A regional plant-protection service sprays smallholders' rice, maize and orchard blocks that tractors can't reach. It needs a folding electric six-rotor spraying drone with a 25 litre tank. Two people carry it from a pickup to the field edge, open it in gloves, fill it from a hose and fly one tank per battery. It works in crop-protection mist, dust and sun from 0 to 40 °C, and is hosed down every evening.

The service buys by tender, about 300 aircraft a year, and accepts each lot against the table below. Its own depots do the repairs, so a damaged arm must be exchangeable with hand tools. The aircraft must take the battery packs that the depots already charge.

| Need | Target or limit |
|---|---|
| Liquid carried | 25 litres, 25 kg |
| Open, rotors turning | within 3.0 x 3.0 m |
| Folded, ready for the road | within 1.35 x 1.20 m, 0.75 m high |
| Mass with battery, tank empty | 40 kg at most |
| Peak lift over full take-off weight | at least 1.8 |
| Hover with a full tank, a fifth of the charge left | at least 5 min |
| Time to spray a full tank | 6 min at most |
| Swath, flying 2 m over the crop | at least 5 m |
| Filler opening | at least 80 mm clear |
| Opening and locking the arms | by hand, no tools |
| Touchdown, full tank, hard ground | 1.5 m/s without lasting bends |
| Existing battery pack | 51.8 V, 20 Ah, 500 A peak; 164 x 243 x 94 mm; 6.5 kg |

---

**What the aircraft must lift**

1. I estimate 29 kg with battery and empty tank. The metal arms and plates could bring that nearer 33 kg, so I size for 33 + 25 = 58 kg. Each rotor then hovers at 58 x 9.81 / 6 = 95 N. The worst arm load is full thrust, taken as 200 N at 4,300 rpm for 7.6 N m.

**Rotors against folded size**

2. The rotors stand 916 mm from the centre and are 864 mm across, so neighbouring discs clear each other by 52 mm. The 3.0 m limit would allow rotors of about 965 mm, 1,017 mm out. Even with the hinges moved out to the folded limit, the hanging arms would then clear the floor by only about 5 mm. The chosen ones clear it by 32 mm.

3. The arms fold straight down, 451 mm from the centre. Folding them level loses: the next hinge is 451 mm away, but the rotor axis is 465 mm from its own hinge, so each motor would land on its neighbour's hinge.

4. The tank hangs between the legs, with the battery on its roof and 52 mm under the hub. The pack lifts 12 mm over its tray's tabs and slides out forwards.

**An arm that is stiff at the root and round at the hinge**

5. At the outermost hub screws an arm bears 200 N x 0.75 m = 150 N m. A plain 40 x 1.5 tube run to the hub would see 89 MPa there at full thrust, before its screw holes are counted. The inner arm therefore starts as a 76 x 50 box and tapers to a round neck. It is an A356 investment casting with walls of 1.6 to 2.3 mm, thicker toward the tip so that it freezes toward the gate. Its slimmest bare section sees 200 N x 0.55 m = 110 N m, or 48 MPa. Six spacers and two dowels hold each root between a 3 mm and a 2 mm plate.

6. The outer arm is 40 x 1.5 tube in 6061-T6. Where it leaves the lock it bears 200 N x 0.38 m = 76 N m, or 45 MPa.

**A lock without rattle**

7. A cross pin would be simpler, but 0.1 mm of play at 76 mm from the pivot becomes 0.6 mm at the rotor. Instead the tube swings up into a hood that is open underneath, and a sleeve screws over both. Lift presses the tube into the hood, so the sleeve only has to stop the arm from dropping. The sleeve's 6° cone seats 2 mm before its shoulder and wedges tube and hood together. It takes seven turns of a 5 mm thread, by hand.

8. The pivot's nut draws the cheeks on to flanged bushes, which brake the falling arm. A heel on the moving half stops it when it hangs.

**Drive, axis by axis**

| Axis | Needs | Has |
|---|---|---|
| Rotor, hover at 58 kg | 3.6 N m at 2,960 rpm | 3.8 N m rated |
| Rotor, full thrust | 7.6 N m at 4,300 rpm | 7.6 N m peak; 5,180 rpm unloaded |
| Arm fold | pod lifted by hand | friction, hood and heel |
| Lock sleeve | about 4 N m | hand on a fluted 56 mm grip |

9. The motors drive directly. A reducer would add wear and a seal to keep out spray. Two 15 x 28 x 7 bearings carry each shaft.

10. The blades fold back along the tube, each on a shoulder bolt. A blade of 0.11 kg with its centre of mass 0.185 m out pulls 0.11 x 0.185 x 450² = 4.1 kN, so the plastic is moulded round a bronze bush. PPS with 40% glass stays stiff and takes up no water. The hub and top bar are 7075-T6.

**Liquid**

11. The tank is rotationally moulded HDPE with a 3 mm wall, and holds 26 litres to the brim. Two moulded halves would need a long welded seam under liquid. The filler is 96 mm clear, and its neck rises from the roof, so no air is trapped. Each tank bolt clamps a metal bush, not the plastic.

12. The pump gives 5 L/min. Eight 110-02 tips pass 0.63 L/min each, at about 1.9 bar. The tips hang from the side and rear arms, 458 and 916 mm from the centreline. Tips on the front arms would only repeat the 458 mm stations, ahead of the camera.

**Supply, looms and hoses**

13. At 80% drive efficiency the hover draws about 145 A at 54 kg and 162 A at 58 kg. The main connector is rated 250 A and 500 A peak, against 6 x 80 = 480 A, and is also the isolator. Each arm plugs into the hub's board through a 90 A connector, with its loom inside the tubes and slack in the root. Spray hoses of 6 mm run through eyes under the arms. Foam seals the canopy's rim and the arm roots.

**How the pieces are made at 300 aircraft a year**

- Cast: inner arms, cored, with turned necks.
- Profile, then turned and milled: hinge bodies and plugs, with stock left where ears and cheeks must fit.
- Milled: motor mounts, caps, controller housings and blade hubs, with pocket corners rounded for the cutter.
- Turned: lock sleeves (then milled), stalk feet, leg sockets.
- Cut flat, some bent: plates, trays, the radar bracket, blade holders.
- Bent tube: legs and braces, 20 x 2, all with 45 mm bends, made while the 7075 is soft; it is then hardened to T6.
- Moulded: canopy in ASA, with 1° of draft; blades, brace clamps and hose eyes; collars and loom seals in EPDM.
- Printed: the main plug's holder and its saddles.
- Bought: motors, controllers, pump, nozzles, radars, electronics, fasteners.

**Order of assembly**

1. Fit dowels, leg sockets, canopy brackets and the distribution board to the lower plate.
2. Build each arm complete on the bench, with its loom. The motor's screws go in before the tube covers them.
3. Set the arms on their dowels, add the seals, plug in the looms, and close the hub with the upper plate.
4. Push each side's legs and skid into the sockets.
5. Fit pump, radars, tray and braces to the tank, lift it in from below, then shut the brace clamps.
6. Add canopy, antennas, filler cap, battery and blade holders.

For service, the outlet unscrews to drain the tank and brings its strainer with it. Lifting the canopy means first sliding the two antenna frames outward.

**Check against the brief**

| Target | Verdict |
|---|---|
| 25 litres | Met: 26 to the brim |
| Open size | Met: 2.70 x 2.45 m, of 3.0 x 3.0 |
| Folded size | Met: 1.20 x 1.07 m with blade holders, 0.67 m high, of 1.35 x 1.20 x 0.75 |
| Mass | 29 kg estimated, perhaps 33; to be weighed. Two carriers then take 16.5 kg each, by grips not yet drawn |
| Lift ratio | 1,200 / 569 = 2.1 at 58 kg; thrust to be tested |
| Hover | 16 Ah / 162 A = 5.9 min, and 5 min of spraying would take 13.5 of the 16 Ah even if the tank stayed full; both to be tested |
| Spraying time | 25 / 5 = 5 min at the pump's rated flow; to be tested against the nozzles' pressure |
| Swath | To be tested; the fans alone span at least 1.8 + 2 x 2 x tan 55° = 7.5 m, before rotor wash |
| Filler | Met: 96 mm, of at least 80 |
| Locking by hand | No tools needed; 4 N m in wet gloves is to be tested |
| Arm exchange | Met with hand tools, but slow: the canopy and upper plate come off first, and on the four arms over legs, the leg too |
| Touchdown | By estimate the legs stay straight at 1.5 m/s, with 414 of 503 MPa; their sockets and clamps and the lower plate are to be drop-tested |
| Battery pack | Size met: 164 x 243 mm in a 165 x 244 tray; the buyer must still name the pack's connector and signals |
| Mist, dust, hosing, 0 to 40 °C | Not shown: heat under the sealed canopy and charge at 0 °C to be worked out, seals and motors to be hose- and dust-tested |

The legs, braces and skids are slim, light tube, which in 6061-T6 would begin to bend at about 1 m/s, by estimate. Their stress rises no faster than the speed, so 1.5 m/s brings at most 1.5 x 276 = 414 MPa. They are therefore 7075-T6, which yields at about 503 MPa and adds some 60 g in all. The sockets, the clamps and the lower plate then bear up to 1.5 times their load at 1 m/s. Their stress, and the braces' at their 6.6 mm bolt holes, is still to be worked out, and a drop test with a full tank is owed before release. Other weak spots:

- The motors have only 5% of rated torque to spare in a full hover, and none of their peak torque at full thrust. Their heat at 40 °C is to be calculated, and larger motors chosen if it exceeds their rating.
- The arms' first resonance is estimated at 24 Hz, which the rotors cross at 1,440 rpm while spinning up. The controllers must run through it without dwelling.
- Blade flutter is estimated from 5,600 rpm when hot. Turning the blades that fast would take about 12.9 N m, against the motors' peak of 7.6, but a spin test is owed.
- The tank's roof may sink about 3 mm under the battery. Its creep in hot sun is to be worked out; if it sinks further, the ribs must be deeper.
- Nothing senses a sleeve left open, and a half-screwed one can work loose, so that its arm drops with the blades turning as the lift fades. Before release, the aircraft must be made to sense all six sleeves and refuse to start the motors until each is seated.

The sleeve sensing is a need still missed. To be worked out are a sensor that tells a seated sleeve from one a turn short, in mist and dust, its leads to the hub, and the flight controller's inputs. The model has none of this yet.

design.py (build123d, millimetres) builds the pieces and their assembly, and ends with product, the parts list, where each made piece names the folder of its shop programs. Its other words: bodies: what moves as one, the first standing still; joins: how the copies of a body hold; joints: a tree, each at 0 in the pose drawn; stops: copies that meet at the end of a range; cables: drawn only; order: each copy with the way it comes from, and how far; show: about six seconds of the product at work; carries: the load of its use; yearly: how many are made in a year; spec: the ratings, loads, sizes and flows of such a product; drives: what moves each axis; tools: tool points with their payload; balances: it walks, flies, swims or balances. Part 1 of 4:

FILE: design.py
"""Folding six-rotor crop sprayer with a 25 litre tank, standing folded for transport. The nose points to -y."""
import functools
import math

from build123d import *


# ---------------------------------------------------------------- axes
ARMS = 6
ARM_Z = 597  # the arms' axes over the floor
PIVOT_R, PIVOT_DROP = 451, 35  # fold pivot: from the centre, and under the tube's axis
FOLD = 90
MOTOR_U = 465  # rotor axis from the fold pivot
BLADE_OFFSET, BLADE_L = 35, 397
STOW = 3.7  # stowed blades lean this far toward each other
SPRAY_ARMS = 4  # the side and rear arms carry nozzles
DRAFT = 1
SLOPE = math.tan(math.radians(DRAFT))
BOND = 0.15  # the gap all round a bonded seat
CLEAR = {3: 3.4, 4: 4.5, 6: 6.6}  # clearance holes
PITCH = {3: 0.5, 4: 0.7, 6: 1}
SINK_D = 6.8  # for ISO 10642 M3
PIN_D, PIN_L, PIN_HOLE = 4, 8, 4.05  # ISO 2338 dowels: pressed into one piece, a slip fit in the other

# ---------------------------------------------------------------- inner arm
TUBE_D, TUBE_WALL = 40, 1.5
ROOT_R, ROOT_W, ROOT_H, ROOT_CORNER = 87, 76, 50, 8
# radius, width, height, corner
ARM_ROWS = [(215, ROOT_W, ROOT_H, ROOT_CORNER), (240, 73, 49, 9), (270, 64, 46, 11.5), (300, 54, 43, 15), (335, 44, 41, 18.5), (366, 39.6, 39.6, 19.6)]
ARM_WALLS = (1.6, 1.8, 2.2, 2.3)  # at the root, where the taper starts, where it ends, at the tip: it freezes toward the gate
ARM_END = PIVOT_R - 3
ARM_NECK_D = TUBE_D - 0.05  # turned to slip into the hinge's clamp
SPACER_D, SPACER_ROWS, SPACER_Y, SPACER_TAP = 8, (108, 137, 166), 23, 14
SPACERS = [(r, side * SPACER_Y) for r in SPACER_ROWS for side in (1, -1)]
SPACER_HOLE = SPACER_D + 0.2  # the spacers are bonded in
DOWELS = [(SPACER_ROWS[0], 0), (SPACER_ROWS[-1], 0)]  # they aim the arm on the lower plate
BUNG_T, BUNG_SQUEEZE, BUNG_HOLE = 12, 0.5, 12  # foam round the loom in the root
COLLAR_BAND, COLLAR_L, COLLAR_RIB, COLLAR_RIB_T, COLLAR_GRIP = 2.5, 9, 5.5, 3, 0.5
COLLAR_R, SIDE_COLLAR_R = 187, 181.5
EYE_W, EYE_WALL, EYE_DROP, EYE_BORE = 6, 2, 37, 6.8
INNER_EYE_R, OUTER_EYE_U = 374, 221

# ---------------------------------------------------------------- hub
PLATE_T, UPPER_T = 3, 2
LOWER_Z, UPPER_Z = ARM_Z - ROOT_H / 2 - PLATE_T, ARM_Z + ROOT_H / 2
UPPER_TOP = UPPER_Z + UPPER_T
PLATE_PLAN = [(42, -190, 5), (133, -138, 5), (146, -126, 5), (146, -56, 5), (171.5, -40, 3)]  # the front left quarter
OPENING_R, TAB_W = 97, 16
DECK_R, DECK_POST_R, DECK_POST_H, SHEET_T = 64, 73, 15, 2
DECK_POSTS = (30, 150, 210, 330)  # degrees; the board's posts stand the same way
BOARD_R, BOARD_T, BOARD_POST_R, BOARD_LIFT, TRAY_LIFT = 70, 2, 62, 8, 20
BOARD_Z = LOWER_Z + PLATE_T + BOARD_LIFT
TRAY_Z = BOARD_Z + BOARD_T + TRAY_LIFT
DECK_Z = UPPER_TOP + DECK_POST_H
TRAY_SIZE = (68, 100)
CONTROLLER, SENSOR, RADIO, POWER_MODULE, BUS_HUB = (88, 58, 17), (52, 38, 14), (58, 40, 14), (46, 32, 11), (54, 40, 12)
MODULE_R = 102  # inner ends of the modules on the upper plate
SOCKET_R, XT90 = 28, (24, 22, 11)  # arm sockets: inner end from the centre; length, width, height of an XT90 (2+2) shell
PLUG_L, PLUG_NOSE = 20, 8
SOCKET_PINS, SOCKET_PIN_HOLE, LEAD_PAD_HOLE = [(4, 5.5), (4, -5.5)], 4.5, 7.5
LOOM_Z = BOARD_Z + BOARD_T + XT90[2] / 2 - ARM_Z  # where a loom leaves its plug, from the arm's axis
LEAD_HOLES = [(11, 0), (-11, 0)]  # main lead
LOOM_HOLES = [(0, 150), (-16, -155), (118, 68), (-118, 68), (118, -68)]  # pump, radars, antennas, battery data
GROMMET, LEAD_GROMMET, GROMMET_LIP = (12, 8), (14, 10), 2  # hole and bore
CAMERA_NOTCH = 16  # the camera's lead rises through the upper plate's nose
BRACKET_LEG, BRACKET_T, BRACKET_L, BRACKET_FOOT, BRACKET_PITCH, BRACKET_HOLE = 20, 3, 20, 13, 11, 8  # canopy brackets
SEAL_T, SEAL_W, SEAL_SQUEEZE = 5, 28, 2.3  # closed-cell foam between the lower plate and the canopy

# ---------------------------------------------------------------- canopy
CANOPY_Z, CANOPY_WALL = 564, 2.5
NOSE_Y, FLANK_X, CANOPY_SCREW_Y = 200, 155, 97
CANOPY_PLAN = [(48, -NOSE_Y, 8), (141, -146, 8), (FLANK_X, -132, 8), (FLANK_X, -62, 8), (177, -48, 6)]  # the front left quarter of the rim
# the roof's three crowns: top over the rim, radius, y of the top
SHOULDER, DECK, HOOD = (81, 2000, 10), (96, 850, 12), (109, 560, 5)
RIDGE = [(142, -215), (142, -142), (131, -108), (131, 108), (142, 142), (142, 215)]  # where deck and shoulders part
CHEVRON = [(0, -152), (88, -91), (95, 125), (80, 215)]  # foot of the hood's bevel
BEVEL = 42  # degrees from upright
GILL_X, GILLS, GILL, GILL_ANGLE = 111, (-52, -12, 28), (36, 7, 1), 25  # x; y of each; length, width, depth
TAIL_AT, TAIL, TAIL_ANGLE = (28, 86), (64, 8, 1.1), 24  # the chevron sunk in the hood's tail: middle of a flank; length, width, depth
NOTCH_W, NOTCH_CORNER = 81.4, 9
CAMERA_Z, CAMERA_SCREW_X, CAMERA_HOLE = 603, 30, 8
CAMERA = (94, 33, 24)

# ---------------------------------------------------------------- fold hinge: x from the pivot, z from the tube's axis
HINGE_R, HINGE_BACK, HINGE_WEB = 25, -65, 32
HINGE_NECK = 6
HUMP_X, HUMP_TOP, HUMP_HALF, HINGE_FLAT = (-38, -12), 26.5, 10, 23.5  # the boss on the clamp, between two flats
CHEEK_IN, CHEEK_OUT, CHEEK_R, CHEEK_RUN = 20.8, 25.5, 9, 30
EAR_OUT, EAR_TOP, EAR_UNDER, EAR_L = 33.5, 7, 9, 14
CLAMP_X, CLAMP_Y = (-50, -20), 28.5
SLIT, SAW_D, SAW_X, SAW_Y = 2, 63, -29, 43.5
KEY_X = -28
HOOD_FROM, HOOD_TIP, HOOD_BORE, HOOD_EDGE, HOOD_LIP = 0, 76, 40.1, 8, 8
LIP_EDGE, HOOD_OPEN, HOOD_CORNER = 2, 40.3, 5.5
SHOULDER_X, THREAD_FROM, THREAD_TO = 20, 30, 57
THREAD_ROOT, THREAD_D, LEAD, THREAD_GAP = 45, 48, 5, 2.8  # square thread
# The sleeve's cone wedges hood and shoe on to the tube, 2 short of the shoulder: 4 N m by hand presses them with 400 N, and cone and thread lock themselves
CONE_FROM, CONE_ANGLE, SLEEVE_X = 66, 6, SHOULDER_X + 2
SHOE_FROM, SHOE_EDGE, PLUG_PIN_X = 56, HOOD_EDGE + 1, 61  # the cone's lower part, on the tube
# The pivot's nut is set short of the shoulder: it draws the cheeks on to the bushes' flanges, which brake the falling arm with about 4.5 N m
PIVOT_D, PIVOT_L, PIVOT_HOLE = 8, 50, 8.02  # ISO 7379 shoulder screw
PIVOT_BUSH, PIVOT_FLANGE, PIVOT_WASHER = (10, 7.5), (15, 1), (12, 6.4, 1.6)
PLUG_W = 2 * (CHEEK_IN - PIVOT_FLANGE[1])  # over the ears and the ring, which clears the hood's bore
PLUG_FROM, PLUG_SPIGOT, PLUG_BORE, PLUG_EAR = 6, 64, 32, 8  # the spigot backs the tube past the hood's tip
PLUG_WEB_TOP, PLUG_WEB_T = -26.5, 3  # a web between the ears bears the nut's squeeze
KEEPER = (13, -47)
HEEL = HINGE_R - PIVOT_DROP
LUG = [(SHOULDER_X, 21), (PLUG_FROM, 21), (PLUG_FROM, PLUG_WEB_TOP, 4.5), (-7.5, PLUG_WEB_TOP, 7), (HEEL, -39), (HEEL, -57, 2), (2, -57, 6), (SHOULDER_X, -53, 7)]
SLEEVE_D, SLEEVE_L, SLEEVE_GRIP, SLEEVE_TAIL = 56, 63, 47, 47
SLEEVE_BORE, SLEEVE_THREAD, SLEEVE_DEPTH, TAIL_BORE = 45.3, 35, 56, 40.4
RELIEF_D, RELIEF_W = 48.7, 8
RING_CORD, RING_GROOVE_D, RING_GROOVE_W, RING_AT = 2, 43.3, 2.7, 59.5  # O-ring 39.5 x 2
FLUTES, FLUTE_R, FLUTE_DEEP, FLUTE_FROM = 14, 6, 0.9, 9
SLEEVE_TRAVEL = OUTER_EYE_U - EYE_W / 2 - SLEEVE_X - SLEEVE_L
UNLOCK = 60

# ---------------------------------------------------------------- motor pod: x from the rotor's axis, z from the tube's
TUBE_END = MOTOR_U + 45
LOOM_SLOT_X, LOOM_SLOT = -133, (36, 24)  # the arm's plug passes through it
LOOM_SEAL_WALL, LOOM_SEAL_RIM, LOOM_SEAL_FOOT, LOOM_SEAL_SQUEEZE = 2, 2.5, 14, 1
POD_PIN_X = -30  # keeps the rotor's axis upright
POD_D, POD_WALL, POD_UNDER, POD_FLOOR, POD_TOP = 104, 2.5, 23, 27, 40
SADDLE_L, SADDLE_W, SADDLE_WAIST, SADDLE_GAP = 74, 61, 47, 1
SCALLOPS, SCALLOP_PITCH, SCALLOP_W, SCALLOP_R = 3, 20, 11, 4.5
POD_SCREWS = [(x, y) for x in (-31, 31) for y in (-25, 25)]
POD_TAP = 12
MOTOR_SCREWS = [(25 * math.cos(math.radians(a)), 25 * math.sin(math.radians(a))) for a in (45, 135, 225, 315)]  # four M4 on the motor's 50 circle
MOTOR_SEAT, MOTOR_PILOT = 21, 20
VENT_D, VENTS = 12, [(x, y) for x in (-14, 0, 14) for y in (-39, 39)]
TAB_END, TAB_HALF, LEAD_NOTCH = -66, 23, 16
CAP_STEP, CAP_SPINE, CAP_UNDER, CAP_POST, CAP_POST_D = 16, 40, 23.5, 33, 8
CAP_POSTS, CAP_TAP = [(x, y) for x in (-20, 20) for y in (-16, 16)], 8
HOUSING_FROM, HOUSING_TO, HOUSING_W, HOUSING_SKIRT, HOUSING_TOP, HOUSING_BEVEL = -160, -53, 48, 6, 48, 7
HOUSING_POCKET = (-113, 82, 42, 40)  # middle, length, width, ceiling
HOUSING_SCREWS, HOUSING_TAP = [(-59.5, -17), (-59.5, 17)], 8
POCKET_R, LEAD_ROOF = 5.5, 36
TONGUE_L, TONGUE_W, TONGUE_TOP = 10, 14, 23.5
FIN_SLOTS, FIN_SLOT, FIN_PITCH, FIN_DEEP, FIN_FROM = 5, 4, 6.5, 6, -148
ESC = (78, 39, 16)
MOTOR_H, BELL_FROM, STATOR_D, STATOR_H, STATOR_SLOTS, SHAFT_D = 42, 14, 96, 16, 36, 15
MOTOR_BEARING = (28, 7)  # 6902
HUB_Z = POD_FLOOR + MOTOR_H
HUB_W, HUB_T, HUB_BLOCK, HUB_PILOT = 28, 7, 16.05, 10
HUB_SCREWS = [(x, y) for x in (-8, 8) for y in (-8, 8)]
BLADE_T, BLADE_NECK, BLADE_LUG, BLADE_PAD = 8, 36, 6.2, (26, 24, 6.6)  # over the bush; the lug's width and thickness; the pad's reach, width and thickness
BLADE_BOLT, BAR_W, BAR_T, BAR_BORE = 8, 26, 3, 8.02
BLADE_BUSH = (22, 14, 8.05)  # a spool that is moulded in: flanges, barrel, bore
WASHER_D, WASHER_T, TOP_WASHER_T = 22, 0.5, 1.2
DISC_SPRING, DISC_SPRING_H = (16, 8.2, 0.4), 0.65  # two DIN 2093 C disc springs, bore to bore and each 0.9 high when free, press the stack
HUB_H = HUB_T + WASHER_T + BLADE_T + TOP_WASHER_T + 2 * DISC_SPRING_H
BLADE_Z = HUB_Z + HUB_T + WASHER_T + BLADE_T / 2
# At 4300 rpm a rotor lifts 200 N for 7.6 N m. A blade then pulls 4 kN: 45 MPa in its neck and 83 beside the bush, of 185. It would flutter from 6200 rpm, or 5600 when hot.
# Blades are paired by weight to 0.2 g, and each rotor is balanced.
BLADE_ROWS = [(14, -17, 17, 0, 5.9, 0), (38, -20, 19, 5, 6.4, 0), (65, -26, 24, 17, 6.2, 0), (105, -31, 28, 21, 5.9, 0), (165, -28.5, 26.5, 16.5, 5.5, 1), (230, -24, 22.5, 13, 4.9, 3),
              (300, -19, 18, 10.5, 4, 5.5), (350, -15.5, 14, 9, 3.3, 6), (378, -13.5, 5.5, 8.5, 2.6, 6), (BLADE_L, -12, -6, 8, 1.7, 6)]
CAMBER, NOSE_BIAS, NOSE_PEAK = 0.02, 0.55, 1.12  # the bias puts the thickest place at 30% of the chord; the peak is what it adds there
HOLDER_U, HOLDER_T, HOLDER_THROAT, HOLDER_GRIP = 148, 20, 35, 37
HOLDER_PLAN = [(35, -40, 4), (48, 20, 30), (60, 90, 10), (37, 113, 10)]
HOLDER_PULL, HOLDER_SLANT, HOLDER_LAID_R = 135, 25, 613  # it is pulled up and outward off the tube and the blades' tips, then turned over on to the floor
HOLDER_SLOTS = [(75, 71, 15), (47, 60, 24)]  # height over the tube, length, width; the first grips the blades' edges
LAMP_D, LAMP_SEAT, LAMP_LEDGE, LAMP_L, LAMP_BORE, LAMP_SOCKET = 44, 7.5, 1.5, 15, 38.2, TUBE_D + 2 * BOND
LAMP_BOARD_D, LAMP_BOARD_T, LENS_H, LENS_WALL = 37.6, 1.6, 12, 2.2
STALK_PLATE, STALK_PLATE_T = (52, 44), 4
STALK_Z = -CAP_POST - STALK_PLATE_T
FOOT_D, FOOT_T, FOOT_SCREW_X, FOOT_SOCKET, FOOT_NECK, FOOT_SET = 42, 4, 16.5, (25, 22), (20, 48), 14
STALK_D, STALK_WALL, STALK_L = 16, 2, 90
SET_SCREW_L = 5
NOZZLE_SEAT, VALVE_DROP, TIP_DROP, TIP_X, TIP_SPLAY, INLET_X = 12, 14, 69, 18, 18, -42
FAN_SKEW = 10  # the fans stand across the track, and so many degrees off it that neighbours miss each other

# ---------------------------------------------------------------- landing gear
LEG_D, LEG_WALL, LEG_CHAMFER, BEND_R = 20, 2, 0.5, 45
LEG_TOP = (Rot(0, 0, -60) * Pos(SPACER_ROWS[-1], SPACER_Y)).position  # each leg stands under a root's outer spacer
SOCKET_FLANGE, SOCKET_FLOOR, SOCKET_D, SOCKET_L, SOCKET_SCREW_R, LEG_BOLT_DROP = 41, 5, 27, 33, 16.8, 20
COUPLER_R, COUPLER_L, COUPLER_EAR, COUPLER_TOP, COUPLER_SCREWS = 13.5, 50, 6, 20, (15.5, 13)
SKID_X, SKID_END = 289, 232
LEG_PATH = [(LEG_TOP.X, LEG_TOP.Y, LOWER_Z - SOCKET_FLOOR), (LEG_TOP.X, LEG_TOP.Y, 507), (245, -367, 133), (SKID_X, -292, COUPLER_R), (SKID_X, -SKID_END, COUPLER_R)]
BRACE_X, BRACE_Z, BRACE_BEND, BRACE_STOP = 184, 300, 165, 14
CLAMP_R, CLAMP_HALF, CLAMP_L, CLAMP_BOLTS, CLAMP_EAR, CLAMP_GAP, CLAMP_EAR_T = 13.5, 14, 52, (25, 42), 17.5, 0.5, 4.5
HOLDER_DROP = 96  # the plug holder, down the leg from its upper bend
MAIN_PLUG = (40, 17)  # width and thickness of the battery connector
PLUG_HOLDER_W, PLUG_HOLDER_WALL, PLUG_FRAME = 16, 2.5, (8, 16)
HOLDER_LUG, HOLDER_GAP, HOLDER_LUG_Y, HOLDER_SCREW_X = (40, 10, 5), 0.5, 28, 16  # the holder's two screwed saddles: length, width and thickness of a lug

# ---------------------------------------------------------------- tank
TANK_WALL, TANK_ROUND, TANK_BLEND, TANK_TOP, TANK_SUMP = 3, 8, 5, 421, 147
LEDGE_UNDER, LEDGE_TOP = BRACE_Z + LEG_D / 2, 350
FRONT_SLOPE, REAR_SLOPE = (-182, 267), (200, 298)  # where the floor's two 45 degree faces begin
# each lobe: half its plan (x, y), half its front view (x, z), its side view (y, z)
TANK_LOBES = [
    ([(120, -182), (170, -132), (170, 135), (105, 200)], [(32, TANK_SUMP), (124, 202), (168, 290), (168, 350), (150, TANK_TOP)],
     [(-182, 402), FRONT_SLOPE, (-62, TANK_SUMP), (-10, TANK_SUMP), (70, 168), REAR_SLOPE, (200, TANK_TOP), (-150, TANK_TOP)]),
    ([(150, -148), (205, -104), (205, 96), (150, 150)], [(210, LEDGE_UNDER), (210, LEDGE_TOP)], None),
    ([(100, -212), (152, -146), (152, -100)], [(160, 283), (160, 309)], None),
    ([(52, -220), (52, -100)], None, [(-176, TANK_TOP - 2), (-215, 341), (-215, 281), (-165, 252), (-100, 252), (-100, TANK_TOP - 2)]),
    ([(150, -58), (165, -43), (165, 58), (150, 73)], [(140, 214), (170, 228), (170, 330)], None),
    ([(150, -70), (180, -52), (180, 52), (150, 70)], [(178, 330), (178, 345), (164, 392), (140, 406)], None)]
ROOF_RIBS, ROOF_RIB, ROOF_RIB_ROUND = (-105, -35, 35, 105), (180, 36, 8), 4  # sunk in the roof under the battery, from its middle: length, width, depth
NECK_R, NECK_TOP, NECK_TILT, NECK_RUN, NECK_BEND, NECK_TURN, NECK_IN, NECK_MOUTH = 57, (316, 482), 20, 52, 90, 55, 90, 100  # its crown rises from the roof, and traps no air
RING_H, RING_BORE, RING_D, NECK_THREAD, NECK_PITCH, NECK_PLAY = 26, 96, 112, 20, 3, 0.6  # the threaded ring on the neck; the play is on the diameter
FILLER_D, FILLER_H, FILLER_WALL, FILLER_RIBS, GASKET, GASKET_GAP = 117, 25, 3, 36, (109.5, 92, 3), 2.1
TANK_BOLT_Y, PASSAGE_D, PASSAGE_ROUND, BUSH_D, BUSH_FLANGE = 87, 14, 1, 12, (20, 1)  # each bolt clamps a metal bush, which floats in a moulded passage
SADDLE_WASHER = (14, 1)  # under the brace
INSERT_BOSS, INSERT_SPIGOT, INSERT_TAP = (18, ROOF_RIB[2]), (12, 6), 10
OUTLET_Y, OUTLET_HOLE, OUTLET_BOSS, OUTLET_THREAD = -35, 32, (42, 9), (26.44, 1.814)  # G3/4
BATTERY, BATTERY_Y, BATTERY_RAIL, BATTERY_CAP = (164, 243, 94), -13, 5, 30
BATTERY_TRAY_SCREWS = [(x, y) for x in (-58, 58) for y in ROOF_RIBS[1:-1]]
TRAY_TAB_Y, TRAY_TAB_L, TRAY_TAB_H, TRAY_BEND = (-55, 55), 50, 18, 2
STRAP_Y, STRAP_W, STRAP_T = ROOF_RIBS[::3], 20, 1.2  # the straps pass under the tray in the outer ribs
PUMP_PLATE, PUMP_PLATE_T, PUMP_PLATE_SCREWS = (220, 84), 4, [(x, y) for x in (-100, 72) for y in (-33, 33)]
PUMP_X, PUMP_AXIS, PUMP_PORT, PUMP_FEET = 66, 27, (-40, 40), [(x, y) for x in (-20, 32) for y in (-32.5, 32.5)]
UNIT_FOOT_T = 4
METER_X, METER_PORT, METER_FEET = -28, (30, 14), [(-16, 20), (16, -20)]
MANIFOLD_X, MANIFOLD_PORT, MANIFOLD_FEET, MANIFOLD_PORTS = -82, (20, 14), [(-18, 14), (18, 14)], (-21, -7, 7, 21)
RADAR, RADAR_SCREW_X = (62, 50, 16), 36
RADAR_BRACKET_W, RADAR_FLANGE, RADAR_DROP, RADAR_FOOT, RADAR_BEND, RADAR_SLOPE_AT = 84, 36, 62, 56, 4, 36
RADAR_FLANGE_HOLES = 23
RADAR_BRACKET_SCREWS = [(-24, 0), (24, 0)]

# ---------------------------------------------------------------- antennas
FRAME_R, FRAME_T, FRAME_WALL, FRAME_BAR, FRAME_BAR_W, FRAME_GAP = 208, 8, 7, 5, 12, 0.4
FRAME_SCREW_Y = ROOT_W / 2 + FRAME_WALL / 2
MAST_Y, MAST_H, WHIP_Y = 10, 20, -33
DARK_DISC, WHITE_DISC = (84, 24), (66, 15)
STUB_D, STUB_L, STUB_Z = 6, 6, 5  # where an antenna's lead leaves its rim

BELOW, ABOVE = (Align.CENTER, Align.CENTER, Align.MAX), (Align.CENTER, Align.CENTER, Align.MIN)
ALONG_X, ALONG_Y = (0, 90, 0), (90, 0, 0)


# ================================================================ sketches
def outline(corners, plane=Plane.XY):
    """A polygon; a third number at a corner is its radius."""
    with BuildSketch(plane) as sketch:
        Polygon(*[corner[:2] for corner in corners], align=None)
        for corner in corners:
            if len(corner) > 2:
                fillet(sketch.vertices().sort_by_distance((*corner[:2], 0))[0], corner[2])
    return sketch.sketch


def shrunk(view, amount):
    return Face(view.face().outer_wire().offset_2d(-amount, Kind.INTERSECTION))


def both_sides(half):
    return [*half, *[(-x, *rest) for x, *rest in reversed(half) if x]]


def four_ways(quarter):
    return both_sides([*quarter, *[(x, -y, *rest) for x, y, *rest in reversed(quarter)]])


def polar(r, degrees):
    return r * math.cos(math.radians(degrees)), r * math.sin(math.radians(degrees))


def turned(points, degrees):
    return [tuple((Rot(0, 0, degrees) * Pos(*point)).position)[:2] for point in points]


def arm_section(x, width, height, corner):
    """A rounded box across the arm, whose sides lean in from the mould's parting."""
    lean = math.radians(DRAFT)
    cz = height / 2 - corner
    cy = width / 2 - cz * SLOPE - corner / math.cos(lean)
    with BuildSketch(Plane.YZ.offset(x)) as sketch:
        with BuildLine():
            for sy, sz in ((1, 1), (-1, 1), (-1, -1), (1, -1)):
                arc = [(sy * (cy + corner * math.cos(a)), sz * (cz + corner * math.sin(a))) for a in (lean, math.pi / 4, math.pi / 2)]
                Line((sy * width / 2, 0), arc[0])
                ThreePointArc(*arc)
            Line((cy, height / 2), (-cy, height / 2))
            Line((cy, -height / 2), (-cy, -height / 2))
        make_face()
    return sketch.sketch


def root_section(x, grown=0):
    return arm_section(x, ROOT_W + 2 * grown, ROOT_H + 2 * grown, ROOT_CORNER + grown)


def helix_band(inner, outer, width, start, turns):
    """Single turns of a right-handed square thread about Z; the first begins on +X, at z = start."""
    path = Edge.make_helix(LEAD, LEAD, outer / 2, center=(0, 0, start))
    section = outline([(inner / 2, start), (outer / 2, start), (outer / 2, start + width), (inner / 2, start + width)], Plane.XZ)
    turn = Solid.sweep(section.face(), Wire([path]), is_frenet=True)
    return [Pos(0, 0, k * LEAD) * turn for k in range(turns)]


# ================================================================ hub
ARM_ANGLES = [360 / ARMS * k for k in range(ARMS)]
SIDE_ARMS = (0, 3)
COLLAR_PLACES = [Rot(0, 0, angle) * (Pos(SIDE_COLLAR_R, 0) * Rot(0, 0, 180) if k in SIDE_ARMS else Pos(COLLAR_R, 0)) for k, angle in enumerate(ARM_ANGLES)]
ROOT_HOLES = [point for angle in ARM_ANGLES for point in turned(SPACERS, angle)]
DOWEL_HOLES = [point for angle in ARM_ANGLES for point in turned(DOWELS, angle)]
LEG_TOPS = [(sx * LEG_TOP.X, sy * LEG_TOP.Y) for sx in (1, -1) for sy in (1, -1)]
SOCKET_SCREWS = [polar(SOCKET_SCREW_R, a) for a in (90, 210, 330)]
SOCKET_HOLES = [(x + dx, y + dy) for x, y in LEG_TOPS for dx, dy in SOCKET_SCREWS]
BOARD_POSTS = [polar(BOARD_POST_R, a) for a in DECK_POSTS]
DECK_POINTS = [polar(DECK_POST_R, a) for a in DECK_POSTS]
# on the canopy's rim under each of its screws, x pointing out
CANOPY_FIXINGS = [Pos(sx * FLANK_X, sy * CANOPY_SCREW_Y) * Rot(0, 0, 90 - 90 * sx) for sx in (1, -1) for sy in (-1, 1)] + [Pos(0, sy * NOSE_Y) * Rot(0, 0, 90 * sy) for sy in (-1, 1)]
BRACKET_Z = LOWER_Z + PLATE_T
BRACKET_IN = CANOPY_WALL + (BRACKET_Z + BRACKET_LEG - CANOPY_Z) * SLOPE
BRACKET_HOLES = [tuple((at * Pos(-BRACKET_IN - BRACKET_FOOT, side * BRACKET_PITCH / 2)).position)[:2] for at in CANOPY_FIXINGS for side in (1, -1)]
CANOPY_SCREW_H = BRACKET_Z + BRACKET_HOLE - CANOPY_Z


def make_lower_plate():
    with BuildPart() as plate:
        extrude(outline(four_ways(PLATE_PLAN)), PLATE_T)
        with Locations(*ROOT_HOLES):
            Hole(CLEAR[4] / 2)
        with Locations(*BOARD_POSTS, *BRACKET_HOLES):
            Hole(CLEAR[3] / 2)
        with Locations(*DOWEL_HOLES):
            Hole(PIN_D / 2)
        with Locations(*LEAD_HOLES):
            Hole(LEAD_GROMMET[0] / 2)
        with Locations(*LOOM_HOLES):
            Hole(GROMMET[0] / 2)
        with Locations(*[(x, y, PLATE_T) for x, y in SOCKET_HOLES]):
            CounterSinkHole(CLEAR[3] / 2, SINK_D / 2, counter_sink_angle=90)
    return plate.part


def make_upper_plate():
    with BuildPart() as plate:
        extrude(outline(four_ways(PLATE_PLAN)), UPPER_T)
        with BuildSketch() as opening:
            Circle(OPENING_R)
            for angle in DECK_POSTS:  # the spokes that carry the deck
                with Locations(polar(OPENING_R, angle)):
                    SlotCenterToCenter(2 * (OPENING_R - DECK_POST_R), TAB_W, rotation=angle, mode=Mode.SUBTRACT)
            fillet([v for v in opening.vertices() if abs(math.hypot(v.X, v.Y) - OPENING_R) < 0.01 and abs(v.Y) > 1], TAB_W / 2)
            with Locations((0, PLATE_PLAN[0][1])):
                RectangleRounded(CAMERA_NOTCH, 2 * CAMERA_NOTCH, CAMERA_NOTCH / 4)
        extrude(amount=UPPER_T, mode=Mode.SUBTRACT)
        with Locations(*ROOT_HOLES):
            Hole(CLEAR[4] / 2)
        with Locations(*DECK_POINTS):
            Hole(CLEAR[3] / 2)
    return plate.part


def make_sensor_deck():
    with BuildPart() as deck:
        with BuildSketch():
            Circle(DECK_R)
            for angle in DECK_POSTS[:2]:
                SlotCenterToCenter(2 * DECK_POST_R, TAB_W, rotation=angle)
        extrude(amount=SHEET_T)
        with Locations(*DECK_POINTS):
            Hole(CLEAR[3] / 2)
    return deck.part


def make_controller_tray():
    with BuildPart() as tray:
        with BuildSketch():
            RectangleRounded(*TRAY_SIZE, 6)
            for angle in DECK_POSTS[:2]:
                SlotCenterToCenter(2 * BOARD_POST_R, 12, rotation=angle)
        extrude(amount=SHEET_T)
        with Locations(*BOARD_POSTS):
            Hole(CLEAR[3] / 2)
    return tray.part


def make_distribution_board():
    with BuildPart() as board:
        Cylinder(BOARD_R, BOARD_T, align=ABOVE)
        with Locations(*BOARD_POSTS):
            Hole(1.6)
        with Locations(*LEAD_HOLES):
            Hole(LEAD_PAD_HOLE / 2)
        with PolarLocations(SOCKET_R, ARMS), Locations(*SOCKET_PINS):
            Hole(SOCKET_PIN_HOLE / 2)
    return board.part


BRACKET_SEATS = [*[Pos(BRACKET_FOOT, side * BRACKET_PITCH / 2) * Rot(180, 0, 0) for side in (1, -1)], Pos(0, 0, BRACKET_HOLE) * Rot(0, -90, 0)]


def make_canopy_bracket():
    with BuildPart() as bracket:
        extrude(outline([(0, 0), (BRACKET_LEG, 0), (BRACKET_LEG, BRACKET_T), (BRACKET_T, BRACKET_T), (BRACKET_T, BRACKET_LEG), (0, BRACKET_LEG)], Plane.XZ), BRACKET_L / 2, both=True)
        with Locations(*BRACKET_SEATS):
            Hole(1.5)
    return bracket.part


def crown(top, radius, y):
    """A shallow dome that reaches down past the rim."""
    reach = 300
    drop = radius - math.sqrt(radius ** 2 - reach ** 2)
    with BuildPart() as dome:
        with BuildSketch(Plane.XY):
            with BuildLine():
                RadiusArc((-reach, radius - drop), (reach, radius - drop), radius)
                Polyline((reach, radius - drop), (reach, radius - 200), (-reach, radius - 200), (-reach, radius - drop))
            make_face()
        revolve(axis=Axis.X, revolution_arc=2 * math.degrees(math.asin(reach / radius)))
    return Pos(0, y, top - radius) * Rot(90 - math.degrees(math.asin(reach / radius)), 0, 0) * dome.part


def leaning(corners, inset, z0, z1, degrees, base=0):
    """A block whose walls lean in, and have this outline, less the inset, at the height base."""
    def ring(z):
        move = inset + (z - base) * math.tan(math.radians(degrees))
        points = [Vector(*corner[:2]) for corner in corners]
        moved = []
        for a, b, c, corner in zip(points[-1:] + points[:-1], points, points[1:] + points[:1], corners):
            n, m = [(q - p).normalized().rotate(Axis.Z, 90) for p, q in ((a, b), (b, c))]
            at = b + (n + m) * (move / (1 + n.dot(m)))
            moved.append((at.X, at.Y, *[r - math.copysign(move, n.cross(m).Z) for r in corner[2:]]))
        return outline(moved, Plane.XY.offset(z))
    with BuildPart() as block:
        loft([ring(z0), ring(z1)], ruled=True)
    return block.part


@functools.cache
def canopy_body(inset=0):
    """The canopy's outer form, or with an inset the room under it."""
    dome = lambda top, radius, y: crown(top - inset, radius - inset, y)
    with BuildPart() as body:
        add(dome(*SHOULDER))
        add(dome(*DECK) & leaning(both_sides(RIDGE), inset / math.cos(math.radians(20)), 55, 115, 20, SHOULDER[0] - 5))
        add(dome(*HOOD) & leaning(both_sides(CHEVRON), inset / math.cos(math.radians(BEVEL)), 60, 115, BEVEL, DECK[0] - 16))
        add(leaning(four_ways(CANOPY_PLAN), inset, -inset, 120, DRAFT), mode=Mode.INTERSECT)
    return body.part


def roof_point(x, y, top, radius, middle):
    return Vector(x, y, top - radius + math.sqrt(radius ** 2 - x ** 2 - (y - middle) ** 2))


@functools.cache
def canopy_skin():
    with BuildPart() as skin:
        add(canopy_body())
        for (x, y), roof, (length, width, depth), angle in [(TAIL_AT, HOOD, TAIL, TAIL_ANGLE), *[((GILL_X, y), DECK, GILL, GILL_ANGLE) for y in GILLS]]:
            for side in (1, -1):
                at = roof_point(side * x, y, *roof)
                with BuildSketch(Plane(at - (0, 0, depth), x_dir=(1, 0, 0), z_dir=at - (0, roof[2], roof[0] - roof[1]))):
                    SlotOverall(length, width, rotation=side * angle)
                extrude(amount=depth + 1, taper=-20, mode=Mode.SUBTRACT)
    return skin.part


def canopy_notches():
    top = UPPER_Z + COLLAR_BAND + 0.2 - CANOPY_Z
    notch = outline(both_sides([(NOTCH_W / 2 + (top + 5) * SLOPE, -5), (NOTCH_W / 2, top, NOTCH_CORNER)]), Plane.YZ.offset(160))
    return [Rot(0, 0, angle) * Solid.extrude(notch.face(), (50, 0, 0)) for angle in ARM_ANGLES]


CAMERA_SEAT = Pos(0, -NOSE_Y + (CAMERA_Z - CANOPY_Z) * SLOPE, CAMERA_Z - CANOPY_Z) * Rot(90 - DRAFT, 0, 0)  # z points out of the nose
CANOPY_SCREW_SEATS = [at * Pos(-(CANOPY_SCREW_H - 3) * SLOPE, 0, CANOPY_SCREW_H) * Rot(0, 90, 0) for at in CANOPY_FIXINGS]


@functools.cache
def canopy_moulding():
    with BuildPart() as shell:
        add(canopy_skin())
        add(canopy_body(CANOPY_WALL), mode=Mode.SUBTRACT)
        add(canopy_notches(), mode=Mode.SUBTRACT)
    return shell.part


def make_canopy():
    with BuildPart() as canopy:
        add(canopy_moulding())
        with Locations(*CANOPY_SCREW_SEATS, CAMERA_SEAT * Pos(CAMERA_SCREW_X, 0), CAMERA_SEAT * Pos(-CAMERA_SCREW_X, 0)):
            Cylinder(CLEAR[3] / 2, 4 * CANOPY_WALL, mode=Mode.SUBTRACT)
        with Locations(CAMERA_SEAT):
            Cylinder(CAMERA_HOLE / 2, 4 * CANOPY_WALL, mode=Mode.SUBTRACT)
    return canopy.part


def canopy_seal(first_arm):
    """It lies on the lower plate from this arm to the next, and its lip presses on the canopy's wall."""
    with BuildPart() as seal:
        with BuildSketch() as plan:
            add(shrunk(outline(four_ways(CANOPY_PLAN)), BRACKET_IN - SEAL_SQUEEZE))
            add(shrunk(outline(four_ways([corner[:2] for corner in CANOPY_PLAN])), SEAL_W), mode=Mode.SUBTRACT)
            Polygon((0, 0), polar(2 * NOSE_Y, ARM_ANGLES[first_arm]), polar(2 * NOSE_Y, ARM_ANGLES[first_arm + 1]), align=None, mode=Mode.INTERSECT)
            with PolarLocations(NOSE_Y, ARMS):
                Rectangle(2 * NOSE_Y, ROOT_W, mode=Mode.SUBTRACT)
            with Locations(*COLLAR_PLACES):
                Rectangle(COLLAR_L, ROOT_W + 2 * COLLAR_BAND, align=(Align.MIN, Align.CENTER), mode=Mode.SUBTRACT)
                Rectangle(COLLAR_RIB_T, ROOT_W + 2 * COLLAR_RIB, align=(Align.MIN, Align.CENTER), mode=Mode.SUBTRACT)
            with Locations(*CANOPY_FIXINGS):
                Rectangle(2 * (BRACKET_IN + BRACKET_LEG), BRACKET_L, mode=Mode.SUBTRACT)
        extrude(plan.faces().sort_by(SortBy.AREA)[-1], SEAL_T, dir=(0, 0, 1))
    return seal.part


def make_flank_seal():
    return canopy_seal(0)


def make_end_seal():
    return canopy_seal(1)


# ================================================================ inner arm
@functools.cache
def inner_arm_body(stock=0):
    """The casting has stock on its neck."""
    with BuildPart() as body:
        extrude(root_section(ROOT_R), ARM_ROWS[0][0] - ROOT_R, dir=(1, 0, 0))
        loft([arm_section(*row) for row in ARM_ROWS])
        with BuildSketch(Plane.YZ.offset(ARM_ROWS[-1][0])):
            Circle(ARM_NECK_D / 2 + stock)
        extrude(amount=ARM_END + stock - ARM_ROWS[-1][0])
    return body.part


def inner_arm_core(past=1):
    root, start, end, tip = ARM_WALLS
    root, tip = root - past * (start - root) / (ARM_ROWS[0][0] - ROOT_R), tip + past * (tip - end) / (ARM_END - ARM_ROWS[-1][0])
    walls = [start + (end - start) * k / (len(ARM_ROWS) - 1) for k in range(len(ARM_ROWS))]
    rows = [(ROOT_R - past, *ARM_ROWS[0][1:], root), *[(*row, wall) for row, wall in zip(ARM_ROWS, walls)], (ARM_END + past, *ARM_ROWS[-1][1:], tip)]
    sections = [arm_section(x, w - 2 * wall, h - 2 * wall, r - wall) for x, w, h, r, wall in rows]
    with BuildPart() as core:
        for part in (sections[:2], sections[1:-1], sections[-2:]):
            loft(part)
    return core.part


def make_inner_arm():
    with BuildPart() as arm:
        add(inner_arm_body())
        add(inner_arm_core(), mode=Mode.SUBTRACT)
        with Locations(*SPACERS):
            Cylinder(SPACER_HOLE / 2, 2 * ROOT_H, mode=Mode.SUBTRACT)
        with Locations(*DOWELS):
            Cylinder(PIN_HOLE / 2, ROOT_H, align=BELOW, mode=Mode.SUBTRACT)
        with Locations((PIVOT_R + KEY_X, 0, 0)):
            Cylinder(PIN_HOLE / 2, TUBE_D, align=ABOVE, mode=Mode.SUBTRACT)  # takes the hinge's key screw
    return arm.part


def make_loom_bung():
    """x across the arm, y up from its axis; it is stretched over the loom's plug."""
    grown = BUNG_SQUEEZE - ARM_WALLS[0]
    with BuildPart() as bung:
        with BuildSketch():
            RectangleRounded(ROOT_W + 2 * grown, ROOT_H + 2 * grown, ROOT_CORNER + grown)
        extrude(amount=BUNG_T)
        with Locations((0, LOOM_Z)):
            Hole(BUNG_HOLE / 2)
    return bung.part


def make_root_collar():
    with BuildPart() as collar:
        extrude(root_section(0, COLLAR_BAND), COLLAR_L, dir=(1, 0, 0))
        extrude(root_section(0, COLLAR_RIB), COLLAR_RIB_T, dir=(1, 0, 0))
        extrude(root_section(0, -COLLAR_GRIP), COLLAR_L, dir=(1, 0, 0), mode=Mode.SUBTRACT)
    return collar.part


def make_hose_eye():
    """Flat about z = 0; the eye hangs toward -y."""
    with BuildPart() as eye:
        with BuildSketch():
            Circle(TUBE_D / 2 + EYE_WALL)
            with Locations((0, -EYE_DROP)):
                Circle(EYE_BORE / 2 + EYE_WALL)
                Rectangle(2 * EYE_WALL, EYE_DROP - TUBE_D / 2, align=(Align.CENTER, Align.MIN))
        extrude(amount=EYE_W / 2, both=True)
        Hole(TUBE_D / 2 + BOND)
        with Locations((0, -EYE_DROP)):
            Hole(EYE_BORE / 2)
    return eye.part


# ================================================================ fold hinge
CHEEK_FOOT = PIVOT_DROP + CHEEK_R
CLAMP_POINTS = [(x, side * CLAMP_Y) for x in CLAMP_X for side in (1, -1)]
ON_X = Plane.YZ.location  # turns a shape that was drawn about Z on to X


def cone_r(x):
    """The lock's cone, so far from the pivot."""
    return THREAD_ROOT / 2 - (x - CONE_FROM) * math.tan(math.radians(CONE_ANGLE))


HINGE_FLATS = [(HINGE_BACK + HINGE_NECK, HUMP_X[0]), (HUMP_X[1], CHEEK_R)]


def hinge_profile(stock=0):
    """The extrusion, in y and z; it has stock inside the cheeks."""
    inside = CHEEK_IN - stock
    with BuildSketch() as profile:
        Circle(HINGE_R)
        Polygon(*both_sides([(inside, -HINGE_R), (inside, -CHEEK_FOOT - 1), (CHEEK_OUT, -CHEEK_FOOT - 1), (CHEEK_OUT, -EAR_UNDER), (EAR_OUT, -EAR_UNDER), (EAR_OUT, EAR_TOP)]), align=None)
        add(outline(both_sides([(1.8 * HUMP_HALF, TUBE_D / 2 - 3), (HUMP_HALF, HUMP_TOP, 4)])))
        Circle(HINGE_WEB / 2, mode=Mode.SUBTRACT)
    return profile.sketch


def cheek_outline():
    """Side view, in x and z, of what is left of the cheeks."""
    return outline([(HINGE_BACK - 20, 30), (HINGE_BACK - 20, -HINGE_R), (-CHEEK_RUN, -HINGE_R, 8), (-4.5, -CHEEK_FOOT, CHEEK_R), (CHEEK_R, -CHEEK_FOOT, CHEEK_R - 0.1), (CHEEK_R, 30)])


def ear_outline():
    """Plan of the clamp's ears."""
    waist, (first, second) = CHEEK_OUT + 0.4, CLAMP_X
    side = [(first - EAR_L / 2 - 25, waist), (first - EAR_L / 2, waist, 4.2), (first - EAR_L / 2, EAR_OUT + 1), (first + EAR_L / 2, EAR_OUT + 1), (first + EAR_L / 2, waist, 4.2),
            (second - EAR_L / 2, waist, 4.2), (second - EAR_L / 2, EAR_OUT + 1), (second + EAR_L / 2, EAR_OUT + 1), (second + EAR_L / 2, waist, 4.2), (HOOD_TIP, waist)]
    return outline([*[(x, -y, *r) for x, y, *r in side], *reversed(side)])


def make_hinge_body():
    with BuildPart() as hinge:
        extrude(Plane.YZ.offset(HINGE_BACK) * hinge_profile(), CHEEK_R - HINGE_BACK, dir=(1, 0, 0))
        extrude(Plane.XZ * cheek_outline(), EAR_OUT, both=True, mode=Mode.INTERSECT)
        extrude(ear_outline(), CHEEK_FOOT + 1, both=True, mode=Mode.INTERSECT)
        revolve(outline([(HINGE_BACK, HINGE_R - 1), (HINGE_BACK + HINGE_NECK, HINGE_R - 1), (HINGE_BACK + HINGE_NECK, 60), (HINGE_BACK, 60)]), Axis.X, mode=Mode.SUBTRACT)
        revolve(outline([(CHEEK_R, 0), (HOOD_TIP, 0), (HOOD_TIP, cone_r(HOOD_TIP)), (CONE_FROM, THREAD_ROOT / 2), (SHOULDER_X, THREAD_ROOT / 2), (SHOULDER_X, HINGE_R), (CHEEK_R, HINGE_R)]), Axis.X)
        band = Pos(0, 0, THREAD_FROM) * Solid.make_cylinder(THREAD_D, THREAD_TO - THREAD_FROM)
        add([ON_X * Rot(0, 0, -90) * (turn & band) for turn in helix_band(THREAD_ROOT - 1, THREAD_D, LEAD - THREAD_GAP, THREAD_FROM - LEAD, 7)])
        revolve(outline([(HINGE_BACK, 0), (ARM_END - PIVOT_R, 0), (ARM_END - PIVOT_R, TUBE_D / 2), (HINGE_BACK + 0.8, TUBE_D / 2), (HINGE_BACK, TUBE_D / 2 + 0.8)]), Axis.X, mode=Mode.SUBTRACT)
        with Locations((HOOD_FROM, 0, 0)):
            Cylinder(HOOD_BORE / 2, HOOD_TIP, rotation=ALONG_X, align=ABOVE, mode=Mode.SUBTRACT)
        with BuildSketch(Plane.XY.offset(-1)):  # the hood is open underneath
            with Locations((HOOD_FROM, 0)):
                RectangleRounded(2 * HOOD_TIP, HOOD_OPEN, HOOD_CORNER, align=(Align.MIN, Align.CENTER))
        extrude(amount=-CHEEK_FOOT, mode=Mode.SUBTRACT)
        for x, z in ((CHEEK_R + 1, -HOOD_EDGE), (HOOD_TIP - HOOD_LIP, LIP_EDGE)):
            with Locations((x, 0, z)):
                Box(HOOD_TIP, 2 * EAR_OUT, HINGE_R + 5, align=(Align.MIN, Align.CENTER, Align.MAX), mode=Mode.SUBTRACT)
        with BuildSketch():  # the clamp's two slits, run out with the saw
            with Locations(*[(SAW_X - 25, side * SAW_Y) for side in (1, -1)]):
                SlotCenterToCenter(50, SAW_D)
        extrude(amount=SLIT / 2, both=True, mode=Mode.SUBTRACT)
        with Locations(*CLAMP_POINTS):
            Cylinder(CLEAR[4] / 2, EAR_TOP, align=ABOVE, mode=Mode.SUBTRACT)
            Cylinder(2, EAR_UNDER, align=BELOW, mode=Mode.SUBTRACT)
        for start, end in HINGE_FLATS:
            with Locations(((start + end) / 2, 0, HINGE_FLAT)):
                Box(end - start, 2 * HINGE_R, HINGE_R, align=ABOVE, mode=Mode.SUBTRACT)
        with Locations((KEY_X, 0, 0)):
            Cylinder(2, HUMP_TOP, align=ABOVE, mode=Mode.SUBTRACT)
        with Locations((0, 0, -PIVOT_DROP)):
            Cylinder(PIVOT_HOLE / 2, 2 * EAR_OUT, rotation=ALONG_Y, mode=Mode.SUBTRACT)
    return hinge.part


PLUG_D = TUBE_D - 2 * TUBE_WALL - 2 * BOND


def plug_profile(stock=0):
    """The extrusion, in y and z; it has stock outside the ears."""
    inside, outside, foot = PLUG_W / 2 - PLUG_EAR, PLUG_W / 2 + stock, min(z for _, z, *_ in LUG) - 1
    with BuildSketch() as profile:
        Circle(PLUG_W / 2)
        Polygon(*both_sides([(inside, -12), (inside, foot), (outside, foot), (outside, 0)]), align=None)
        with Locations((0, PLUG_WEB_TOP)):
            Rectangle(2 * inside, PLUG_WEB_T, align=(Align.CENTER, Align.MAX))
        Circle(PLUG_BORE / 2, mode=Mode.SUBTRACT)
    return profile.sketch


def make_hinge_plug():
    end = SHOULDER_X + PLUG_SPIGOT
    with BuildPart() as plug:
        extrude(Plane.YZ.offset(HEEL) * plug_profile(), SHOULDER_X - HEEL, dir=(1, 0, 0))
        extrude(outline(LUG, Plane.XZ), TUBE_D, both=True, mode=Mode.INTERSECT)  # two ears; their heels stop the hanging arm
        revolve(outline([(SHOULDER_X, PLUG_BORE / 2), (end, PLUG_BORE / 2), (end, PLUG_D / 2 - 1), (end - 1, PLUG_D / 2), (SHOULDER_X, PLUG_D / 2)]), Axis.X)
        with Locations((0, 0, -PIVOT_DROP)):
            Cylinder(PIVOT_BUSH[0] / 2, TUBE_D, rotation=ALONG_Y, mode=Mode.SUBTRACT)
        with Locations((PLUG_PIN_X, 0, 0)):
            Cylinder(PIN_D / 2, TUBE_D, align=BELOW, mode=Mode.SUBTRACT)
        with Locations((KEEPER[0], 0, KEEPER[1])):  # the keeper is screwed into the ear under its head, and its tip lies free in the other
            Cylinder(2, TUBE_D, rotation=ALONG_Y, align=ABOVE, mode=Mode.SUBTRACT)
            Cylinder(CLEAR[4] / 2, TUBE_D, rotation=ALONG_Y, align=BELOW, mode=Mode.SUBTRACT)
    return plug.part


def make_lock_shoe():
    seat = TUBE_D / 2 + BOND
    with BuildPart() as shoe:
        revolve(outline([(SHOE_FROM, seat), (HOOD_TIP, seat), (HOOD_TIP, cone_r(HOOD_TIP)), (CONE_FROM, THREAD_ROOT / 2), (SHOE_FROM, THREAD_ROOT / 2)]), Axis.X)
        split(bisect_by=Plane.XY.offset(-SHOE_EDGE), keep=Keep.BOTTOM)
        with Locations((PLUG_PIN_X, 0, 0)):
            Cylinder(PIN_HOLE / 2, TUBE_D, align=BELOW, mode=Mode.SUBTRACT)
    return shoe.part


SLEEVE_ROOT = THREAD_D + SLEEVE_BORE - THREAD_ROOT
SLEEVE_OUTSIDE = [(SLEEVE_D / 2 - 1, 0), (SLEEVE_D / 2, 1), (SLEEVE_D / 2, SLEEVE_GRIP), (SLEEVE_TAIL / 2, SLEEVE_L)]
SLEEVE_CONE = CONE_FROM - SLEEVE_X - (SLEEVE_BORE - THREAD_ROOT) / 2 / math.tan(math.radians(CONE_ANGLE))
SLEEVE_INSIDE = [(SLEEVE_BORE / 2, 0), (SLEEVE_BORE / 2, SLEEVE_CONE), (cone_r(SLEEVE_X + SLEEVE_DEPTH), SLEEVE_DEPTH), (TAIL_BORE / 2, SLEEVE_DEPTH), (TAIL_BORE / 2, SLEEVE_L)]
SLEEVE_START = THREAD_FROM - SLEEVE_X - 3 * LEAD - (2 * THREAD_GAP - LEAD) / 2  # its groove takes the hood's ridge

def make_lock_sleeve():
    """The mouth lies on z = 0."""
    with BuildPart() as sleeve:
        revolve(outline([*SLEEVE_OUTSIDE, *reversed(SLEEVE_INSIDE)], Plane.XZ), Axis.Z)
        for turn in helix_band(SLEEVE_BORE - 1, SLEEVE_ROOT, THREAD_GAP, SLEEVE_START, 9):
            add(turn & Pos(0, 0, -LEAD) * Solid.make_cylinder(THREAD_D, SLEEVE_THREAD + LEAD + 1), mode=Mode.SUBTRACT)
        with Locations((0, 0, SLEEVE_THREAD)):
            Cylinder(RELIEF_D / 2, RELIEF_W, align=ABOVE, mode=Mode.SUBTRACT)
        with Locations((0, 0, RING_AT)):
            Cylinder(RING_GROOVE_D / 2, RING_GROOVE_W, mode=Mode.SUBTRACT)
        with Locations((0, 0, FLUTE_FROM)), PolarLocations(SLEEVE_D / 2 + FLUTE_R - FLUTE_DEEP, FLUTES):
            Cylinder(FLUTE_R, SLEEVE_L, align=ABOVE, mode=Mode.SUBTRACT)
    return sleeve.part


# ================================================================ outer arm and pod
TUBE_PINS = [Pos(PLUG_PIN_X, 0, 0) * Rot(180, 0, 0) * Pos(0, 0, TUBE_D / 2), Pos(MOTOR_U + POD_PIN_X, 0, TUBE_D / 2)]  # drilled in one jig: they set the pod square to the pivot


def loom_slot(grown=0):
    with BuildSketch() as slot:
        with Locations((LOOM_SLOT_X, 0)):
            SlotOverall(*[size + 2 * grown for size in LOOM_SLOT])
    return slot.sketch


def make_outer_tube():
    """x runs from the fold pivot."""
    with BuildPart() as tube:
        with BuildSketch(Plane.YZ.offset(SHOULDER_X)):
            Circle(TUBE_D / 2)
            Circle(TUBE_D / 2 - TUBE_WALL, mode=Mode.SUBTRACT)
        extrude(amount=TUBE_END - SHOULDER_X)
        extrude(Pos(MOTOR_U, 0) * loom_slot(), TUBE_D, mode=Mode.SUBTRACT)
        with Locations(*TUBE_PINS):
            Cylinder(PIN_HOLE / 2, 3 * TUBE_WALL, mode=Mode.SUBTRACT)
    return tube.part


ESC_UNDER = HOUSING_POCKET[3] - ESC[2]


def make_loom_seal():
    """It lines the tube's slot, and the speed controller presses its rim on to the tube."""
    with BuildPart() as seal:
        extrude(loom_slot(LOOM_SEAL_RIM), ESC_UNDER + LOOM_SEAL_SQUEEZE)
        Cylinder(TUBE_D / 2, TUBE_END, rotation=ALONG_X, mode=Mode.SUBTRACT)
        extrude(Pos(0, 0, LOOM_SEAL_FOOT) * loom_slot(), ESC_UNDER - LOOM_SEAL_FOOT)
        extrude(loom_slot(-LOOM_SEAL_WALL), TUBE_D, mode=Mode.SUBTRACT)
    return seal.part


def saddle_plan():
    """Four ribs on each side of the tube."""
    with BuildSketch() as plan:
        RectangleRounded(SADDLE_L, SADDLE_W, 4)
        with GridLocations(SCALLOP_PITCH, SADDLE_WAIST + 30, SCALLOPS, 2):
            RectangleRounded(SCALLOP_W, 30, SCALLOP_R, mode=Mode.SUBTRACT)
    return plan.sketch


def pod_plan():
    with BuildSketch() as plan:
        Circle(POD_D / 2)
        with Locations((TAB_END, 0)):
            RectangleRounded(40, 2 * TAB_HALF, 3, align=(Align.MIN, Align.CENTER))
        fillet([v for v in plan.vertices() if abs(math.hypot(v.X, v.Y) - POD_D / 2) < 0.01 and v.X < 0], 7)
    return plan.sketch


def make_motor_mount():
    with BuildPart() as mount:
        extrude(Pos(0, 0, SADDLE_GAP) * saddle_plan(), POD_UNDER - SADDLE_GAP)
        extrude(Pos(0, 0, POD_UNDER) * pod_plan(), POD_FLOOR - POD_UNDER)
        with BuildSketch(Plane.XY.offset(POD_FLOOR)):
            Circle(POD_D / 2)
            Circle(POD_D / 2 - POD_WALL, mode=Mode.SUBTRACT)
            Rectangle(POD_D, LEAD_NOTCH, align=(Align.MAX, Align.CENTER), mode=Mode.SUBTRACT)
        extrude(amount=POD_TOP - POD_FLOOR)
        Cylinder(TUBE_D / 2, POD_D, rotation=ALONG_X, mode=Mode.SUBTRACT)
        with Locations(*[(x, y, SADDLE_GAP) for x, y in POD_SCREWS]):
            Cylinder(2, POD_TAP, align=ABOVE, mode=Mode.SUBTRACT)
            Cylinder(1.65, POD_FLOOR, align=ABOVE, mode=Mode.SUBTRACT)
        with Locations(*MOTOR_SCREWS):
            Cylinder(4, MOTOR_SEAT, align=ABOVE, mode=Mode.SUBTRACT)
            Hole(CLEAR[4] / 2)
        with Locations(*VENTS):
            Hole(VENT_D / 2)
        with Locations(*HOUSING_SCREWS):
            Hole(CLEAR[3] / 2)
        with Locations((POD_PIN_X, 0)):
            Hole(PIN_D / 2)
        Hole(MOTOR_PILOT / 2)
    return mount.part


def make_clamp_cap():
    with BuildPart() as cap:
        extrude(Pos(0, 0, -CAP_STEP) * saddle_plan(), CAP_STEP - SADDLE_GAP)
        with BuildSketch(Plane.XY.offset(-CAP_UNDER)):
            RectangleRounded(SADDLE_L, CAP_SPINE + 1, 4)
        extrude(amount=CAP_UNDER - CAP_STEP)
        with Locations(*POD_SCREWS):
            Hole(CLEAR[4] / 2)
        with Locations(*[(x, y, -CAP_POST) for x, y in CAP_POSTS]):
            Cylinder(CAP_POST_D / 2, CAP_POST - CAP_UNDER, align=ABOVE)
            Cylinder(1.5, CAP_TAP, align=ABOVE, mode=Mode.SUBTRACT)
            Cylinder(1.25, CAP_TAP + 3, align=ABOVE, mode=Mode.SUBTRACT)
        Cylinder(TUBE_D / 2, POD_D, rotation=ALONG_X, mode=Mode.SUBTRACT)
    return cap.part


HOUSING_STEP = TAB_END - 1


def housing_plan(tongue=True):
    half, lip = HOUSING_W / 2, TONGUE_W / 2
    side = [(HOUSING_FROM - TONGUE_L, lip), (HOUSING_FROM, lip, 5.5)] * tongue + [(HOUSING_FROM, half, 8), (HOUSING_TO, half)]
    return outline([*[(x, -y, *r) for x, y, *r in side], *reversed(side)])


def make_controller_housing():
    middle, length, width, ceiling = HOUSING_POCKET
    with BuildPart() as housing:
        extrude(Pos(0, 0, HOUSING_SKIRT) * housing_plan(False), HOUSING_TOP - HOUSING_SKIRT)
        chamfer(housing.edges().group_by(Axis.Z)[-1].filter_by(lambda e: e.center().X < HOUSING_TO - 1), HOUSING_BEVEL)
        extrude(Pos(0, 0, HOUSING_SKIRT) * housing_plan(), TONGUE_TOP - HOUSING_SKIRT)
        with Locations((HOUSING_FROM, 0, 0)):
            Cylinder(TUBE_D / 2, 3 * length, rotation=ALONG_X, mode=Mode.SUBTRACT)
        with Locations((HOUSING_STEP, 0, POD_FLOOR)):  # this end lies on the mount's tab
            Box(30, POD_D, POD_FLOOR, align=(Align.MIN, Align.CENTER, Align.MAX), mode=Mode.SUBTRACT)
        with BuildSketch():
            with Locations((middle, 0)):
                RectangleRounded(length, width, POCKET_R)
        extrude(amount=ceiling, mode=Mode.SUBTRACT)
        with Locations((middle, 0, 0)):
            Box(length, LEAD_NOTCH, LEAD_ROOF, align=(Align.MIN, Align.CENTER, Align.MIN), mode=Mode.SUBTRACT)
        with BuildSketch(Plane.XY.offset(HOUSING_TOP)):
            with Locations((FIN_FROM + 50, 0)), GridLocations(0, FIN_PITCH, 1, FIN_SLOTS):
                SlotOverall(100, FIN_SLOT)
        extrude(amount=-FIN_DEEP, mode=Mode.SUBTRACT)
        with Locations(*[(x, y, POD_FLOOR) for x, y in HOUSING_SCREWS]):
            Cylinder(1.5, HOUSING_TAP, align=ABOVE, mode=Mode.SUBTRACT)
            Cylinder(1.25, HOUSING_TAP + 3, align=ABOVE, mode=Mode.SUBTRACT)
    return housing.part


BLADE_PIVOTS = [(0, BLADE_OFFSET), (0, -BLADE_OFFSET)]


def make_blade_hub():
    with BuildPart() as hub:
        with BuildSketch():
            SlotCenterToCenter(2 * BLADE_OFFSET, HUB_W, rotation=90)
        extrude(amount=HUB_T)
        Box(HUB_W, 2 * HUB_BLOCK, HUB_H, align=ABOVE)  # its corners stop the folded blades
        with Locations(*BLADE_PIVOTS):
            Hole(3)
        with Locations(*HUB_SCREWS):
            Hole(CLEAR[4] / 2)
        Hole(HUB_PILOT / 2)
    return hub.part


def make_blade_bar():
    with BuildPart() as bar:
        with BuildSketch():
            SlotCenterToCenter(2 * BLADE_OFFSET, BAR_W, rotation=90)
            Circle(HUB_W / 2 + 3)
        extrude(amount=BAR_T)
        with Locations(*BLADE_PIVOTS):
            Hole(BAR_BORE / 2)
        with Locations(*HUB_SCREWS):
            Hole(CLEAR[4] / 2)
        Hole(HUB_PILOT / 2 - 2)
    return bar.part


def mean_line(row, f):
    """The point of a blade section's mean line at f: -1 is the trailing edge, 1 the leading one."""
    _, trailing, leading, pitch, _, droop = row
    y = (leading + trailing + f * (leading - trailing)) / 2
    return y, y * math.tan(math.radians(pitch)) - droop + CAMBER * (leading - trailing) * (0.5 - f * f) * min(pitch / 10, 1)


def aerofoil(row):
    points = []
    for k in range(16):
        angle = math.pi / 2 + k * math.pi / 8
        y, z = mean_line(row, math.cos(angle))
        points.append((row[0], y, z + row[4] / 2 * math.sin(angle) * (1 + NOSE_BIAS * math.cos(angle)) / NOSE_PEAK))
    return Face(Wire([Edge.make_spline(points, periodic=True, parameters=list(range(17)))]))


@functools.cache
def make_blade_ccw():
    """x runs from the pivot to the tip."""
    reach, width, thick = BLADE_PAD
    with BuildPart() as blade:
        with BuildSketch():
            with Locations((BLADE_NECK / 4, 0)):
                SlotCenterToCenter(BLADE_NECK / 2, BLADE_NECK)
        extrude(amount=BLADE_LUG / 2, both=True, taper=2 * DRAFT)
        with BuildSketch():
            with Locations(((reach - width / 2) / 2, 0)):
                SlotCenterToCenter(reach - width / 2, width)
        extrude(amount=thick / 2, both=True)
        loft([aerofoil(row) for row in BLADE_ROWS])
        Hole(BLADE_BUSH[1] / 2)  # moulded over the bush
    return blade.part
